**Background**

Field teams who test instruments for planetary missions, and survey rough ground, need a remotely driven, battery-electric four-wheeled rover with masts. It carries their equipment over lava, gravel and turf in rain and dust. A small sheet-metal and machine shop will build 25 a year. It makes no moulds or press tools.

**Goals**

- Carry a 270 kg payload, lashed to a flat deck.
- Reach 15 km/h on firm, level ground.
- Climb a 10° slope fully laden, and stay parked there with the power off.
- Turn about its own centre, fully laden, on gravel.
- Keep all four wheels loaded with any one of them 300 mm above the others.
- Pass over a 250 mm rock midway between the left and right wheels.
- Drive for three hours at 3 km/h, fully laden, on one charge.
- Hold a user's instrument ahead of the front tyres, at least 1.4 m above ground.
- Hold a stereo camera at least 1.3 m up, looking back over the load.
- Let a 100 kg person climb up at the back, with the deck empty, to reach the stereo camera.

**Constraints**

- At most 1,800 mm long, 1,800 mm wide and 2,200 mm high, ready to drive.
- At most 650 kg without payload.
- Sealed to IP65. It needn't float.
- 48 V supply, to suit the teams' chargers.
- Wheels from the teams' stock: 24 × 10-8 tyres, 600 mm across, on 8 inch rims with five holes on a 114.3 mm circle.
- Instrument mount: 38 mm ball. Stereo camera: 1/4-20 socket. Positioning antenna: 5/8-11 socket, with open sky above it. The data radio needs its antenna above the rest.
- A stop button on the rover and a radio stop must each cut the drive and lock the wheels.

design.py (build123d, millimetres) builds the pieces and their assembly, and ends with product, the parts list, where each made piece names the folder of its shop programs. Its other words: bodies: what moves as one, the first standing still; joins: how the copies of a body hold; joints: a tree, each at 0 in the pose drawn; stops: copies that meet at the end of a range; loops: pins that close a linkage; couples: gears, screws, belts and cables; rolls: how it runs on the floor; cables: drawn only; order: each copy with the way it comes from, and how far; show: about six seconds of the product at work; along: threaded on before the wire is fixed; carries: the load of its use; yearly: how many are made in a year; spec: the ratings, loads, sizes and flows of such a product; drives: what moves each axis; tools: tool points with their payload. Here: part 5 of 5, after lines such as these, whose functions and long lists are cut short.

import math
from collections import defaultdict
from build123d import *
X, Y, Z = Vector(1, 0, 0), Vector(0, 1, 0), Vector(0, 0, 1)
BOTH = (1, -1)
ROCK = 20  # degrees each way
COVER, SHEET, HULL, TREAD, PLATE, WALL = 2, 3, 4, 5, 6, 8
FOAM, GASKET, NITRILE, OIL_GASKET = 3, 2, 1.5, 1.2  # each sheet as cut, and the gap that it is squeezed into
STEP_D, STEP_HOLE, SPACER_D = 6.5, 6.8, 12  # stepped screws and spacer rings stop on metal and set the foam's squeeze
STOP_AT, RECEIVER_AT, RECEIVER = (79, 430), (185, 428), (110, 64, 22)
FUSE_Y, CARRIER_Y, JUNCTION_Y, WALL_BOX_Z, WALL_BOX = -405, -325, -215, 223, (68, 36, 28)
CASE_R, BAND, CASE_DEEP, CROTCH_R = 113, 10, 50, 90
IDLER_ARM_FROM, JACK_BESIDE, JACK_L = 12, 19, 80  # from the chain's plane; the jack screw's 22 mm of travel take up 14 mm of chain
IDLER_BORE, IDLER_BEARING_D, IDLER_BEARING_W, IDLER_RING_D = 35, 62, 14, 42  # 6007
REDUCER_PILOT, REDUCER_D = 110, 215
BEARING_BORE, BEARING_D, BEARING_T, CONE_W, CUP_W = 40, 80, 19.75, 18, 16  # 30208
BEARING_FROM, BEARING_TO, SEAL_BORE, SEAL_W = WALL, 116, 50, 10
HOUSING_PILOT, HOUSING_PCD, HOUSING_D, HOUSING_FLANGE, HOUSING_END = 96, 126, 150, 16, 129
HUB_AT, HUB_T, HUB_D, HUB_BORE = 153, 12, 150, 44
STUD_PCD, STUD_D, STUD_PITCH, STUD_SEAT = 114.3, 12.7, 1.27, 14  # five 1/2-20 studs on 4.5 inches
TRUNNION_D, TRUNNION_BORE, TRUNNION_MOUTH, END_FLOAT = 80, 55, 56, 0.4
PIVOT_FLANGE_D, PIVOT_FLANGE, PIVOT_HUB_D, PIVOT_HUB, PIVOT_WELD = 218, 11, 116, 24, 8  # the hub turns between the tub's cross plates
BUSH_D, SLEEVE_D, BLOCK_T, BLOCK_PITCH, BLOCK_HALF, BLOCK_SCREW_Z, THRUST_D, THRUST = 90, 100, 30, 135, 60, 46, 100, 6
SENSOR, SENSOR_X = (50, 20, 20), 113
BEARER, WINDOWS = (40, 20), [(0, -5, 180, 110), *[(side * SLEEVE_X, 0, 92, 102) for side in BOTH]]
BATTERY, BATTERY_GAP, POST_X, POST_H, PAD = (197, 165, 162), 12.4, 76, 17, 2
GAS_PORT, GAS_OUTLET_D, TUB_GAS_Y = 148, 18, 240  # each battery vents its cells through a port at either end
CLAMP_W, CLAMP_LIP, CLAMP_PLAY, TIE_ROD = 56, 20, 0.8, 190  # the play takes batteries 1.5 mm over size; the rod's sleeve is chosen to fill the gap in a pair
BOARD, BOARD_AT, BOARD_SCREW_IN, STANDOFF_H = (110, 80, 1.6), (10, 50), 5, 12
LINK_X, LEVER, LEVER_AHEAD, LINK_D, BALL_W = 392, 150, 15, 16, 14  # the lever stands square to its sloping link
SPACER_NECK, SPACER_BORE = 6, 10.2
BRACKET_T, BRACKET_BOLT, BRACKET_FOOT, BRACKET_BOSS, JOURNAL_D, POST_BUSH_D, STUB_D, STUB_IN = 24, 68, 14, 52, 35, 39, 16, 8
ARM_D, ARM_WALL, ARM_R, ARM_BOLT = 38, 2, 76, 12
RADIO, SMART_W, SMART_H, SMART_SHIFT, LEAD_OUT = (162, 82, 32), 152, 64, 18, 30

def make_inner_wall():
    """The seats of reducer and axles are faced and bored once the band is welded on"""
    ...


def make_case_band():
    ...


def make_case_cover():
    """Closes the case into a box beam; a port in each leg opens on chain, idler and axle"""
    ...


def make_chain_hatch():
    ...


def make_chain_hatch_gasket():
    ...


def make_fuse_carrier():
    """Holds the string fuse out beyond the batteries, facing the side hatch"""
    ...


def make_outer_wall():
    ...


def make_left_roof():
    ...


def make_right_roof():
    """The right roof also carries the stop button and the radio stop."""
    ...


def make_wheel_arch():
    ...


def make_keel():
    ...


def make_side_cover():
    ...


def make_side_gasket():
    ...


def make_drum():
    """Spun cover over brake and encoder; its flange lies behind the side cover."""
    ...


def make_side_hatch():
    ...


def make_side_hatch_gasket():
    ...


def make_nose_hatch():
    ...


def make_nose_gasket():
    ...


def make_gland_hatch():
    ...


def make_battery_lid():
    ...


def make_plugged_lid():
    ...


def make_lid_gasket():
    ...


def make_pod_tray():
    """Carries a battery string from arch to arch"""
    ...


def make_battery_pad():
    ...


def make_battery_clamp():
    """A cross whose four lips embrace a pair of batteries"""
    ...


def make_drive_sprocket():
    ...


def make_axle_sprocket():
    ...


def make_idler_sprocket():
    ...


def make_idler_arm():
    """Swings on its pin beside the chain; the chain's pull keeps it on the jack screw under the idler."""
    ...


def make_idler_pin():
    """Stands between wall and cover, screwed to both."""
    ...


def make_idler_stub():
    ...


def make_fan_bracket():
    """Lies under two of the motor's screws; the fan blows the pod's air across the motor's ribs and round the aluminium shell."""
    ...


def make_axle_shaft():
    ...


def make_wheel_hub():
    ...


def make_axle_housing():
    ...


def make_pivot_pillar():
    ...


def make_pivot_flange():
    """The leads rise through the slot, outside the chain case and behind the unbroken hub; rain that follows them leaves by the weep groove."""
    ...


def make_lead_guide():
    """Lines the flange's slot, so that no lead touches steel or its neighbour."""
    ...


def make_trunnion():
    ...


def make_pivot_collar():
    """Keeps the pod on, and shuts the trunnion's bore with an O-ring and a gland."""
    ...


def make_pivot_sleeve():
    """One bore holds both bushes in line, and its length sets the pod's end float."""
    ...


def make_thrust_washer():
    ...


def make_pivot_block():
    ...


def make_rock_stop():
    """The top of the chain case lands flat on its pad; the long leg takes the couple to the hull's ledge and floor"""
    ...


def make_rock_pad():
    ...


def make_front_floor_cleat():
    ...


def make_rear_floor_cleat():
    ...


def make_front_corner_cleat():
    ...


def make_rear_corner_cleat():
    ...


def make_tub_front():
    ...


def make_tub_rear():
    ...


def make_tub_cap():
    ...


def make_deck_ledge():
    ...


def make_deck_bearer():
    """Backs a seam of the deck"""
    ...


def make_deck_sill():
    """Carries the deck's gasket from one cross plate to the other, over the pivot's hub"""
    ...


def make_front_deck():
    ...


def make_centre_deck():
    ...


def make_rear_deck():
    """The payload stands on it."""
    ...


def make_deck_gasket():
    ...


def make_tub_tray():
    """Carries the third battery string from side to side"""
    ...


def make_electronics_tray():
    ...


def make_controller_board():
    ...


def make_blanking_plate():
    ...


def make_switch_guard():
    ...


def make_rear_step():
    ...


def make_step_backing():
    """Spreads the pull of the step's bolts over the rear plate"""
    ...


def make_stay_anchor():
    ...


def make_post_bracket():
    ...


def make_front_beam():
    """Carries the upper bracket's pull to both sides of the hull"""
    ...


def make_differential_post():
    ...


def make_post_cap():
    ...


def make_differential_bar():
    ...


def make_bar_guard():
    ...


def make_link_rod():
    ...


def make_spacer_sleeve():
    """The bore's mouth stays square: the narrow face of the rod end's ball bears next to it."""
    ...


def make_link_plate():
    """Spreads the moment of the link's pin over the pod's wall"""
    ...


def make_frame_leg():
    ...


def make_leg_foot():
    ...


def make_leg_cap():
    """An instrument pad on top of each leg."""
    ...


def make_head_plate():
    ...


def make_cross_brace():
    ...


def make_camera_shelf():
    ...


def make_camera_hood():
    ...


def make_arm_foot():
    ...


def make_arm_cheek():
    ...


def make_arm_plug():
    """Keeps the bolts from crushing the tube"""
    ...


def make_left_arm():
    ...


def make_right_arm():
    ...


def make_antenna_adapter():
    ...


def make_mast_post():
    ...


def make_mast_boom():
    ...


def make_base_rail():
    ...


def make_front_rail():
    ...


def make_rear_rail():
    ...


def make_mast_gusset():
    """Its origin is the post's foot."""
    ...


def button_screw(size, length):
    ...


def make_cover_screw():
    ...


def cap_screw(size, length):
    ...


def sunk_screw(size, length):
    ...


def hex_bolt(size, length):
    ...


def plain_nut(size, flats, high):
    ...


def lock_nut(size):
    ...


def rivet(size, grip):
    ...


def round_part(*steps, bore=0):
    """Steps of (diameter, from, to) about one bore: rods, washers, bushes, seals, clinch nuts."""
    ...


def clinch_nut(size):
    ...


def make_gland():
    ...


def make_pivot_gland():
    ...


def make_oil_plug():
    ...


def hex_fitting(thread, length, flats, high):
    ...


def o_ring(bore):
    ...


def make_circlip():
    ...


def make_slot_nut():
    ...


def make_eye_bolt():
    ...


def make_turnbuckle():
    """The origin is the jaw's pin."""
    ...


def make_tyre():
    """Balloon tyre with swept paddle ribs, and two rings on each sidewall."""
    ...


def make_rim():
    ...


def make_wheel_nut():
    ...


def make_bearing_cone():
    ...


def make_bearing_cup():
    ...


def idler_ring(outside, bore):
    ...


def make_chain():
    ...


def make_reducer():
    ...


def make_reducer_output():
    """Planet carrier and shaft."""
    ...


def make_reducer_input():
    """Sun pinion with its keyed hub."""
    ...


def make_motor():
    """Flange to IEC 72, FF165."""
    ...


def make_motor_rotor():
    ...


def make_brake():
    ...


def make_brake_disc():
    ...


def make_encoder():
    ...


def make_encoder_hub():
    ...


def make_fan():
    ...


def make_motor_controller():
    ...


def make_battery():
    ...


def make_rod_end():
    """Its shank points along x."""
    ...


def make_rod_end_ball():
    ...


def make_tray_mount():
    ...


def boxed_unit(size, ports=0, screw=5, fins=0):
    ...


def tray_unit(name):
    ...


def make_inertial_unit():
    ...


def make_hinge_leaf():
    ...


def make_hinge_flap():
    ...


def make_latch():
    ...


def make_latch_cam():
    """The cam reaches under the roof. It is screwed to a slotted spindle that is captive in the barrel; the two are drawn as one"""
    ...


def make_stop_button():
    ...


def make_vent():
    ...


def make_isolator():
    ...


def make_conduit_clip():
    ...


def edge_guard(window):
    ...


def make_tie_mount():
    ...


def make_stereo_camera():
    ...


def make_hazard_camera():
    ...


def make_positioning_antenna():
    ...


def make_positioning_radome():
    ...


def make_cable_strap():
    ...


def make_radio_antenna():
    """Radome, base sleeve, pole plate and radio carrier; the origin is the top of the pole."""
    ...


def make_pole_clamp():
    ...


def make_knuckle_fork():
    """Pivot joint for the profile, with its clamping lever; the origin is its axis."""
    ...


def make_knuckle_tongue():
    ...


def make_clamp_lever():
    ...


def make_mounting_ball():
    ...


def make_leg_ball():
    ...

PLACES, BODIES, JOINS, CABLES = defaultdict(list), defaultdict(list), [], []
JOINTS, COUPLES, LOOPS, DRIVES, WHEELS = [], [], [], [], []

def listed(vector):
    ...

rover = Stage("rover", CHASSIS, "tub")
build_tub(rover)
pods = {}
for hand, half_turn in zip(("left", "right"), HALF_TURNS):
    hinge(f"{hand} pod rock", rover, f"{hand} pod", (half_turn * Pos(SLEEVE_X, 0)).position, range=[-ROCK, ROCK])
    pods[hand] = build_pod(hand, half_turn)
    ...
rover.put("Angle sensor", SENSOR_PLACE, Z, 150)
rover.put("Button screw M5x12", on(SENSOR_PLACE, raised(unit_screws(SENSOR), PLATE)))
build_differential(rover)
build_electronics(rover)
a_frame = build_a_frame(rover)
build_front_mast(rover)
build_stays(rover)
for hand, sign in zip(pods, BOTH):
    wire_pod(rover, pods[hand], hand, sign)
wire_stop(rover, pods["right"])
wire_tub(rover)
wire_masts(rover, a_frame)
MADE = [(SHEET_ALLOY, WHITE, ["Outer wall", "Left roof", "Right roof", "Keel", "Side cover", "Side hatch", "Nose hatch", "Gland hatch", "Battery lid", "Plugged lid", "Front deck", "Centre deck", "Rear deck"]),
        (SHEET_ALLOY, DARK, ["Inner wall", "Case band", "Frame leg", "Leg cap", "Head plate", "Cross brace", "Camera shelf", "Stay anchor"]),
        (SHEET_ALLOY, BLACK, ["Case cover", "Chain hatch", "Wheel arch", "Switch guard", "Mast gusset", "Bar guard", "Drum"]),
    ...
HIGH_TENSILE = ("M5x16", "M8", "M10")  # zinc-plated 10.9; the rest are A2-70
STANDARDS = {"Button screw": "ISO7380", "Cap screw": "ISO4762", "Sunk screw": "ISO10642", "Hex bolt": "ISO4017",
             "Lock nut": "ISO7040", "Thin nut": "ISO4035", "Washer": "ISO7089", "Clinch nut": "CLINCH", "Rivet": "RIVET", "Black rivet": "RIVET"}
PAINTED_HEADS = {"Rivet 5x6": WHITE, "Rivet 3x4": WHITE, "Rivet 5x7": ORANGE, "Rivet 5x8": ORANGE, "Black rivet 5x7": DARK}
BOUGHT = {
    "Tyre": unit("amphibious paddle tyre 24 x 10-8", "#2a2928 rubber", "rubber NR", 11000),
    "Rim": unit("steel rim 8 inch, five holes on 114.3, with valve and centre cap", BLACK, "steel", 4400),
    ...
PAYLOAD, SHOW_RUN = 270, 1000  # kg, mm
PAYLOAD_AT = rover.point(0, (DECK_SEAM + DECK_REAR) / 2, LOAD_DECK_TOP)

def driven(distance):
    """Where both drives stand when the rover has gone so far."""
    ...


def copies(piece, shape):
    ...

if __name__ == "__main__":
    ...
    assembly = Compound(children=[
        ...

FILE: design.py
        *copies("Deck bearer", make_deck_bearer()),  # Deck bearer
        *copies("Deck sill", make_deck_sill()),  # Deck sill
        *copies("Pivot sleeve", make_pivot_sleeve()),  # Pivot sleeve
        *copies("Front floor cleat", make_front_floor_cleat()),  # Front floor cleat
        *copies("Front corner cleat", make_front_corner_cleat()),  # Front corner cleat
        *copies("Rear floor cleat", make_rear_floor_cleat()),  # Rear floor cleat
        *copies("Rear corner cleat", make_rear_corner_cleat()),  # Rear corner cleat
        *copies("Tub front", make_tub_front()),  # Tub front
        *copies("Blanking plate", make_blanking_plate()),  # Blanking plate
        *copies("Tub rear", make_tub_rear()),  # Tub rear
        *copies("Tub cap", make_tub_cap()),  # Tub cap
        *copies("Pivot block", make_pivot_block()),  # Pivot block
        *copies("Tub tray", make_tub_tray()),  # Tub tray
        *copies("Deck ledge", make_deck_ledge()),  # Deck ledge
        *copies("Rock stop", make_rock_stop()),  # Rock stop
        *copies("Rock pad", make_rock_pad()),  # Rock pad
        *copies("Leg foot", make_leg_foot()),  # Leg foot
        *copies("Stay anchor", make_stay_anchor()),  # Stay anchor
        *copies("Rear step", make_rear_step()),  # Rear step
        *copies("Step backing", make_step_backing()),  # Step backing
        *copies("Switch guard", make_switch_guard()),  # Switch guard
        *copies("Inner wall", make_inner_wall()),  # Inner wall
        *copies("Case band", make_case_band()),  # Case band
        *copies("Keel", make_keel()),  # Keel
        *copies("Wheel arch", make_wheel_arch()),  # Wheel arch
        *copies("Pod tray", make_pod_tray()),  # Pod tray
        *copies("Left roof", make_left_roof()),  # Left roof
        *copies("Axle shaft", make_axle_shaft()),  # Axle shaft
        *copies("Wheel hub", make_wheel_hub()),  # Wheel hub
        *copies("Axle housing", make_axle_housing()),  # Axle housing
        *copies("Fuse carrier", make_fuse_carrier()),  # Fuse carrier
        *copies("Pivot pillar", make_pivot_pillar()),  # Pivot pillar
        *copies("Drive sprocket", make_drive_sprocket()),  # Drive sprocket
        *copies("Axle sprocket", make_axle_sprocket()),  # Axle sprocket
        *copies("Fan bracket", make_fan_bracket()),  # Fan bracket
        *copies("Idler arm", make_idler_arm()),  # Idler arm
        *copies("Idler stub", make_idler_stub()),  # Idler stub
        *copies("Idler sprocket", make_idler_sprocket()),  # Idler sprocket
        *copies("Idler pin", make_idler_pin()),  # Idler pin
        *copies("Case cover", make_case_cover()),  # Case cover
        *copies("Chain hatch gasket", make_chain_hatch_gasket()),  # Chain hatch gasket
        *copies("Chain hatch", make_chain_hatch()),  # Chain hatch
        *copies("Trunnion", make_trunnion()),  # Trunnion
        *copies("Pivot flange", make_pivot_flange()),  # Pivot flange
        *copies("Lead guide", make_lead_guide()),  # Lead guide
        *copies("Thrust washer", make_thrust_washer()),  # Thrust washer
        *copies("Link rod", make_link_rod()),  # Link rod
        *copies("Spacer sleeve", make_spacer_sleeve()),  # Spacer sleeve
        *copies("Link plate", make_link_plate()),  # Link plate
        *copies("Outer wall", make_outer_wall()),  # Outer wall
        *copies("Side cover", make_side_cover()),  # Side cover
        *copies("Drum", make_drum()),  # Drum
        *copies("Side gasket", make_side_gasket()),  # Side gasket
        *copies("Side hatch gasket", make_side_hatch_gasket()),  # Side hatch gasket
        *copies("Side hatch", make_side_hatch()),  # Side hatch
        *copies("Nose gasket", make_nose_gasket()),  # Nose gasket
        *copies("Nose hatch", make_nose_hatch()),  # Nose hatch
        *copies("Battery pad", make_battery_pad()),  # Battery pad
        *copies("Battery clamp", make_battery_clamp()),  # Battery clamp
        *copies("Battery lid", make_battery_lid()),  # Battery lid
        *copies("Plugged lid", make_plugged_lid()),  # Plugged lid
        *copies("Lid gasket", make_lid_gasket()),  # Lid gasket
        *copies("Pivot collar", make_pivot_collar()),  # Pivot collar
        *copies("Right roof", make_right_roof()),  # Right roof
        *copies("Gland hatch", make_gland_hatch()),  # Gland hatch
        *copies("Differential post", make_differential_post()),  # Differential post
        *copies("Differential bar", make_differential_bar()),  # Differential bar
        *copies("Post bracket", make_post_bracket()),  # Post bracket
        *copies("Post cap", make_post_cap()),  # Post cap
        *copies("Bar guard", make_bar_guard()),  # Bar guard
        *copies("Front beam", make_front_beam()),  # Front beam
        *copies("Electronics tray", make_electronics_tray()),  # Electronics tray
        *copies("Controller board", make_controller_board()),  # Controller board
        *copies("Deck gasket", make_deck_gasket()),  # Deck gasket
        *copies("Centre deck", make_centre_deck()),  # Centre deck
        *copies("Rear deck", make_rear_deck()),  # Rear deck
        *copies("Front deck", make_front_deck()),  # Front deck
        *copies("Frame leg", make_frame_leg()),  # Frame leg
        *copies("Head plate", make_head_plate()),  # Head plate
        *copies("Cross brace", make_cross_brace()),  # Cross brace
        *copies("Camera hood", make_camera_hood()),  # Camera hood
        *copies("Camera shelf", make_camera_shelf()),  # Camera shelf
        *copies("Leg cap", make_leg_cap()),  # Leg cap
        *copies("Arm foot", make_arm_foot()),  # Arm foot
        *copies("Arm cheek", make_arm_cheek()),  # Arm cheek
        *copies("Left arm", make_left_arm()),  # Left arm
        *copies("Arm plug", make_arm_plug()),  # Arm plug
        *copies("Antenna adapter", make_antenna_adapter()),  # Antenna adapter
        *copies("Right arm", make_right_arm()),  # Right arm
        *copies("Base rail", make_base_rail()),  # Base rail
        *copies("Front rail", make_front_rail()),  # Front rail
        *copies("Rear rail", make_rear_rail()),  # Rear rail
        *copies("Mast gusset", make_mast_gusset()),  # Mast gusset
        *copies("Mast post", make_mast_post()),  # Mast post
        *copies("Mast boom", make_mast_boom()),  # Mast boom
        *copies("Pivot bush", round_part((BUSH_D + 0.08, -BLOCK_T, 0), (THRUST_D - 1, 0, THRUST), bore=TRUNNION_D + 0.04)),  # Pivot bush
        *copies("Long edge guard", edge_guard(WINDOWS[0])),  # Long edge guard
        *copies("Short edge guard", edge_guard(WINDOWS[1])),  # Short edge guard
        *copies("Stop stud", round_part((8, 0, 20))),  # Stop stud
        *copies("Isolator", make_isolator()),  # Isolator
        *copies("Service socket", round_part((16, -24, 0), (22, 0, 14))),  # Service socket
        *copies("Panel nut M16", plain_nut(16, 20, 4)),  # Panel nut M16
        *copies("Charge socket", round_part((22, -30, 0), (32, 0, 16))),  # Charge socket
        *copies("Panel nut M22", plain_nut(22, 27, 4)),  # Panel nut M22
        *copies("Wheel stud", round_part((20, -4, 0), (STUD_SEAT + 0.08, 0, HUB_T - 1), (STUD_D, 0, 34))),  # Wheel stud
        *copies("Bearing cup", make_bearing_cup()),  # Bearing cup
        *copies("Bearing cone", make_bearing_cone()),  # Bearing cone
        *copies("Shaft seal", round_part((BEARING_D, 0, SEAL_W), bore=SEAL_BORE)),  # Shaft seal
        *copies("Bearing nut", round_part((56, 0, 11), bore=BEARING_BORE)),  # Bearing nut
        *copies("Housing O-ring", o_ring(HOUSING_PILOT)),  # Housing O-ring
        *copies("Motor controller", make_motor_controller()),  # Motor controller
        *copies("String fuse", boxed_unit(WALL_BOX, screw=6)),  # String fuse
        *copies("Junction box", boxed_unit(WALL_BOX, screw=6)),  # Junction box
        *copies("Gland", make_gland()),  # Gland
        *copies("Reducer", make_reducer()),  # Reducer
        *copies("Reducer output", make_reducer_output()),  # Reducer output
        *copies("Reducer input", make_reducer_input()),  # Reducer input
        *copies("Reducer O-ring", o_ring(REDUCER_PILOT)),  # Reducer O-ring
        *copies("Motor", make_motor()),  # Motor
        *copies("Motor rotor", make_motor_rotor()),  # Motor rotor
        *copies("Brake", make_brake()),  # Brake
        *copies("Brake disc", make_brake_disc()),  # Brake disc
        *copies("Encoder", make_encoder()),  # Encoder
        *copies("Encoder hub", make_encoder_hub()),  # Encoder hub
        *copies("Fan", make_fan()),  # Fan
        *copies("Circlip 35", make_circlip()),  # Circlip 35
        *copies("Idler bearing", idler_ring(IDLER_BEARING_D, IDLER_RING_D + 2.1)),  # Idler bearing
        *copies("Idler inner ring", idler_ring(IDLER_RING_D + 2, IDLER_BORE)),  # Idler inner ring
        *copies("Chain", make_chain()),  # Chain
        *copies("Sealing nut", plain_nut(10, 17, 9)),  # Sealing nut
        *copies("Oil plug", make_oil_plug()),  # Oil plug
        *copies("Breather", hex_fitting(16, BAND, 19, 14)),  # Breather
        *copies("Hatch stud", round_part((5, 0, 10))),  # Hatch stud
        *copies("Thin nut M5", plain_nut(5, 8, 2.5)),  # Thin nut M5
        *copies("V-ring", round_part((PIVOT_HUB_D + 9, -4, 0), (PIVOT_HUB_D + 13, -7.3, -4), bore=PIVOT_HUB_D - 2)),  # V-ring
        *copies("Collar O-ring", o_ring(TRUNNION_MOUTH)),  # Collar O-ring
        *copies("Pivot gland", make_pivot_gland()),  # Pivot gland
        *copies("Rod end", make_rod_end()),  # Rod end
        *copies("Rod end ball", make_rod_end_ball()),  # Rod end ball
        *copies("Rod end spacer", round_part((LINK_D, 0, SPACER_NECK), bore=SPACER_BORE)),  # Rod end spacer
        *copies("Thin nut M10", plain_nut(10, 16, 5)),  # Thin nut M10
        *copies("Washer M10", round_part((20, 0, 2), bore=10.5)),  # Washer M10
        *copies("Vent", make_vent()),  # Vent
        *copies("Panel nut M12", plain_nut(12, 16, 4)),  # Panel nut M12
        *copies("Cover screw", make_cover_screw()),  # Cover screw
        *copies("Battery", make_battery()),  # Battery
        *copies("Tie rod", round_part((6, -TIE_ROD, 0))),  # Tie rod
        *copies("Rod sleeve", round_part((BATTERY_GAP - 0.4, 0, 158), bore=5.96)),  # Rod sleeve
        *copies("Gas outlet", hex_fitting(12, WALL, GAS_OUTLET_D + 1, 22)),  # Gas outlet
        *copies("Hinge flap", make_hinge_flap()),  # Hinge flap
        *copies("Hinge leaf", make_hinge_leaf()),  # Hinge leaf
        *copies("Latch", make_latch()),  # Latch
        *copies("Latch cam", make_latch_cam()),  # Latch cam
        *copies("Rim", make_rim()),  # Rim
        *copies("Tyre", make_tyre()),  # Tyre
        *copies("Wheel nut", make_wheel_nut()),  # Wheel nut
        *copies("Magnet", round_part((6, 0, 3))),  # Magnet
        *copies("Conduit clip", make_conduit_clip()),  # Conduit clip
        *copies("Stop button", make_stop_button()),  # Stop button
        *copies("Radio stop", boxed_unit(RECEIVER)),  # Radio stop
        *copies("Blanking plug", round_part((16, -8, 0), (22, 0, 16))),  # Blanking plug
        *copies("Angle sensor", boxed_unit(SENSOR)),  # Angle sensor
        *copies("Post bush", round_part((POST_BUSH_D + 0.06, -22, 0), (47, 0, 2), bore=JOURNAL_D + 0.03)),  # Post bush
        *copies("Tray mount", make_tray_mount()),  # Tray mount
        *copies("Standoff", round_part((4.2, 0, STANDOFF_H), bore=3)),  # Standoff
        *copies("Fuse block", tray_unit("Fuse block")),  # Fuse block
        *copies("Minus bar", tray_unit("Minus bar")),  # Minus bar
        *copies("Contactor", tray_unit("Contactor")),  # Contactor
        *copies("Drive fuses", tray_unit("Drive fuses")),  # Drive fuses
        *copies("Auxiliary fuse", tray_unit("Auxiliary fuse")),  # Auxiliary fuse
        *copies("Converter 12 V", tray_unit("Converter 12 V")),  # Converter 12 V
        *copies("Converter 24 V", tray_unit("Converter 24 V")),  # Converter 24 V
        *copies("Ethernet switch", tray_unit("Ethernet switch")),  # Ethernet switch
        *copies("Computer", tray_unit("Computer")),  # Computer
        *copies("Spacer ring", round_part((SPACER_D, 0, GASKET), bore=6.4)),  # Spacer ring
        *copies("Inertial unit", make_inertial_unit()),  # Inertial unit
        *copies("Hazard camera", make_hazard_camera()),  # Hazard camera
        *copies("Eye bolt", make_eye_bolt()),  # Eye bolt
        *copies("Tie mount", make_tie_mount()),  # Tie mount
        *copies("Stereo camera", make_stereo_camera()),  # Stereo camera
        *copies("Camera screw", cap_screw(6.35, 9.5)),  # Camera screw
        *copies("Cable strap", make_cable_strap()),  # Cable strap
        *copies("Positioning antenna", make_positioning_antenna()),  # Positioning antenna
        *copies("Positioning radome", make_positioning_radome()),  # Positioning radome
        *copies("Tube plug", round_part((ARM_D - 2 * ARM_WALL + 0.08, -12, 0), (ARM_D, 0, 3))),  # Tube plug
        *copies("Radio antenna", make_radio_antenna()),  # Radio antenna
        *copies("Radio", boxed_unit(RADIO)),  # Radio
        *copies("Clamp stud", round_part((6, -120, 0))),  # Clamp stud
        *copies("Pole clamp", make_pole_clamp()),  # Pole clamp
        *copies("Slot nut", make_slot_nut()),  # Slot nut
        *copies("Clamp lever", make_clamp_lever()),  # Clamp lever
        *copies("Knuckle fork", make_knuckle_fork()),  # Knuckle fork
        *copies("Knuckle tongue", make_knuckle_tongue()),  # Knuckle tongue
        *copies("Mounting ball", make_mounting_ball()),  # Mounting ball
        *copies("Leg ball", make_leg_ball()),  # Leg ball
        *copies("Turnbuckle", make_turnbuckle()),  # Turnbuckle
        *copies("Black rivet 5x7", rivet(5, 7)),  # Black rivet 5x7
        *copies("Button screw M10x25", button_screw(10, 25)),  # Button screw M10x25
        *copies("Button screw M10x50", button_screw(10, 50)),  # Button screw M10x50
        *copies("Button screw M4x10", button_screw(4, 10)),  # Button screw M4x10
        *copies("Button screw M5x12", button_screw(5, 12)),  # Button screw M5x12
        *copies("Button screw M5x14", button_screw(5, 14)),  # Button screw M5x14
        *copies("Button screw M5x16", button_screw(5, 16)),  # Button screw M5x16
        *copies("Button screw M5x30", button_screw(5, 30)),  # Button screw M5x30
        *copies("Button screw M5x8", button_screw(5, 8)),  # Button screw M5x8
        *copies("Button screw M6x12", button_screw(6, 12)),  # Button screw M6x12
        *copies("Button screw M6x16", button_screw(6, 16)),  # Button screw M6x16
        *copies("Button screw M6x18", button_screw(6, 18)),  # Button screw M6x18
        *copies("Button screw M6x20", button_screw(6, 20)),  # Button screw M6x20
        *copies("Button screw M6x30", button_screw(6, 30)),  # Button screw M6x30
        *copies("Button screw M6x35", button_screw(6, 35)),  # Button screw M6x35
        *copies("Button screw M8x16", button_screw(8, 16)),  # Button screw M8x16
        *copies("Button screw M8x25", button_screw(8, 25)),  # Button screw M8x25
        *copies("Button screw M8x30", button_screw(8, 30)),  # Button screw M8x30
        *copies("Cap screw M10x25", cap_screw(10, 25)),  # Cap screw M10x25
        *copies("Cap screw M10x30", cap_screw(10, 30)),  # Cap screw M10x30
        *copies("Cap screw M10x45", cap_screw(10, 45)),  # Cap screw M10x45
        *copies("Cap screw M10x55", cap_screw(10, 55)),  # Cap screw M10x55
        *copies("Cap screw M3x8", cap_screw(3, 8)),  # Cap screw M3x8
        *copies("Cap screw M4x30", cap_screw(4, 30)),  # Cap screw M4x30
        *copies("Cap screw M6x25", cap_screw(6, 25)),  # Cap screw M6x25
        *copies("Cap screw M6x55", cap_screw(6, 55)),  # Cap screw M6x55
        *copies("Cap screw M6x65", cap_screw(6, 65)),  # Cap screw M6x65
        *copies("Cap screw M6x90", cap_screw(6, 90)),  # Cap screw M6x90
        *copies("Cap screw M8x35", cap_screw(8, 35)),  # Cap screw M8x35
        *copies("Clinch nut M4", clinch_nut(4)),  # Clinch nut M4
        *copies("Clinch nut M6", clinch_nut(6)),  # Clinch nut M6
        *copies("Hex bolt M10x30", hex_bolt(10, 30)),  # Hex bolt M10x30
        *copies("Hex bolt M10x35", hex_bolt(10, 35)),  # Hex bolt M10x35
        *copies("Hex bolt M10x80", hex_bolt(10, JACK_L)),  # Hex bolt M10x80
        *copies("Lock nut M10", lock_nut(10)),  # Lock nut M10
        *copies("Lock nut M6", lock_nut(6)),  # Lock nut M6
        *copies("Lock nut M8", lock_nut(8)),  # Lock nut M8
        *copies("Rivet 3x4", rivet(3, 4)),  # Rivet 3x4
        *copies("Rivet 5x11", rivet(5, 11)),  # Rivet 5x11
        *copies("Rivet 5x6", rivet(5, 6)),  # Rivet 5x6
        *copies("Rivet 5x7", rivet(5, 7)),  # Rivet 5x7
        *copies("Rivet 5x8", rivet(5, 8)),  # Rivet 5x8
        *copies("Sunk screw M10x30", sunk_screw(10, 30)),  # Sunk screw M10x30
        *copies("Sunk screw M6x16", sunk_screw(6, 16)),  # Sunk screw M6x16
        *copies("Sunk screw M8x30", sunk_screw(8, 30)),  # Sunk screw M8x30
    ])

product = {
    "name": "Four-wheeled field rover with masts",
    "yearly": 25,
    "pieces": {
        **{piece: {"folder": piece.lower().replace(" ", "_"), "material": material, "finish": finish} for material, finish, pieces in MADE for piece in pieces},
        **{piece: {"bought": f"{STANDARDS[kind]} {size}", "finish": PAINTED_HEADS.get(piece, "zinc steel" if size.startswith(HIGH_TENSILE) else "stainless steel")}
           for piece in PLACES for kind, _, size in [piece.rpartition(" ")] if kind in STANDARDS},
        **BOUGHT,
    },
    "bodies": dict(BODIES),
    "joins": JOINS,
    "joints": JOINTS,
    "loops": LOOPS,
    "couples": COUPLES,
    "drives": DRIVES,
    "stops": [{"joint": f"{hand} pod rock", "at": end * ROCK, "between": [pods[hand].band, pad]}
              for (hand, end), pad in zip([(hand, end) for hand in pods for end in BOTH], rover.pads)],
    "rolls": {"along": rover.way(-Y), "wheels": WHEELS, "driven_by": "left rear wheel"},  # all four wheels drive, and it turns by running the sides at different speeds
    "carries": [{"on": ["Rear deck-1"], "newtons": round(9.81 * PAYLOAD)}],  # the payload is bolted or lashed to the holes in the tub's rim
    "tools": [{"on": "Rear deck-1", "at": listed(PAYLOAD_AT), "payload_kg": PAYLOAD}],
    # Rails
    #   48 V, 170 A: three strings of four batteries, 100 A fuse each, the pods' at both ends of their leads > 225 A main fuse > isolator > contactor,
    #   in 70 mm2 > a 125 A fuse for each motor controller; back by the minus bar.
    #   48 V, 30 A: charge socket > its fuse in the fuse block, and minus bar.
    #   48 V, 6 A: behind the isolator > 15 A auxiliary fuse > both converters.
    #   12 V, 12 A: converter > computer (5 A), controller board with contactor coil and radio stop (1 A).
    #   24 V, 4 A: converter > Ethernet switch, which feeds radio and hazard cameras down their leads.
    #   5 V and 3.3 V, 0.1 A: regulators on the controller board > processor, CAN transceiver, angle sensor.
    # Controller board
    #   Plugs: supply JST VH 2, coil XH 2, angle XH 3, pods XH 4 (alike, pin for pin), stop XH 5, computer PH 3. A TVS array guards CAN at each of its three plugs.
    # Each pod
    #   Motor, 250 A peak: motor controller, three 25 mm2 phases. Its winding sensor, the brake (48 V, 0.6 A), the fan (48 V, 0.15 A) and the encoder: one lead each to that controller.
    #   Motor controller, set to draw 85 A at most: plus and minus of 25 mm2, and CAN with enable from the board by way of the junction box, all through the trunnion.
    # Stop
    #   Button and radio stop, in series on two channels: conduit to the board. One channel carries the contactor's coil current and the controllers'
    #   enable, the other is read by the processor. When it opens, the drives lose their supply and both brakes close.
    # Sensors
    #   Angle sensor: lead to the board. Stereo camera, inertial unit, positioning antenna: one lead each to the computer, which feeds them.
    "cables": CABLES,
    "order": rover.steps,
    "show": [{"move": driven(SHOW_RUN), "seconds": 2.6}, {"move": {"boom tilt": -28}, "seconds": 0.8}, {"move": {"boom tilt": 0}, "seconds": 0.8}, {"move": driven(0), "seconds": 2.2}],
    "spec": {"size": [1620, 1610, 1990], "grams": 570000, "volts": 48, "ip": 65, "mates": [["Wheel hub-1", f"PCD {STUD_PCD}"]]},
}
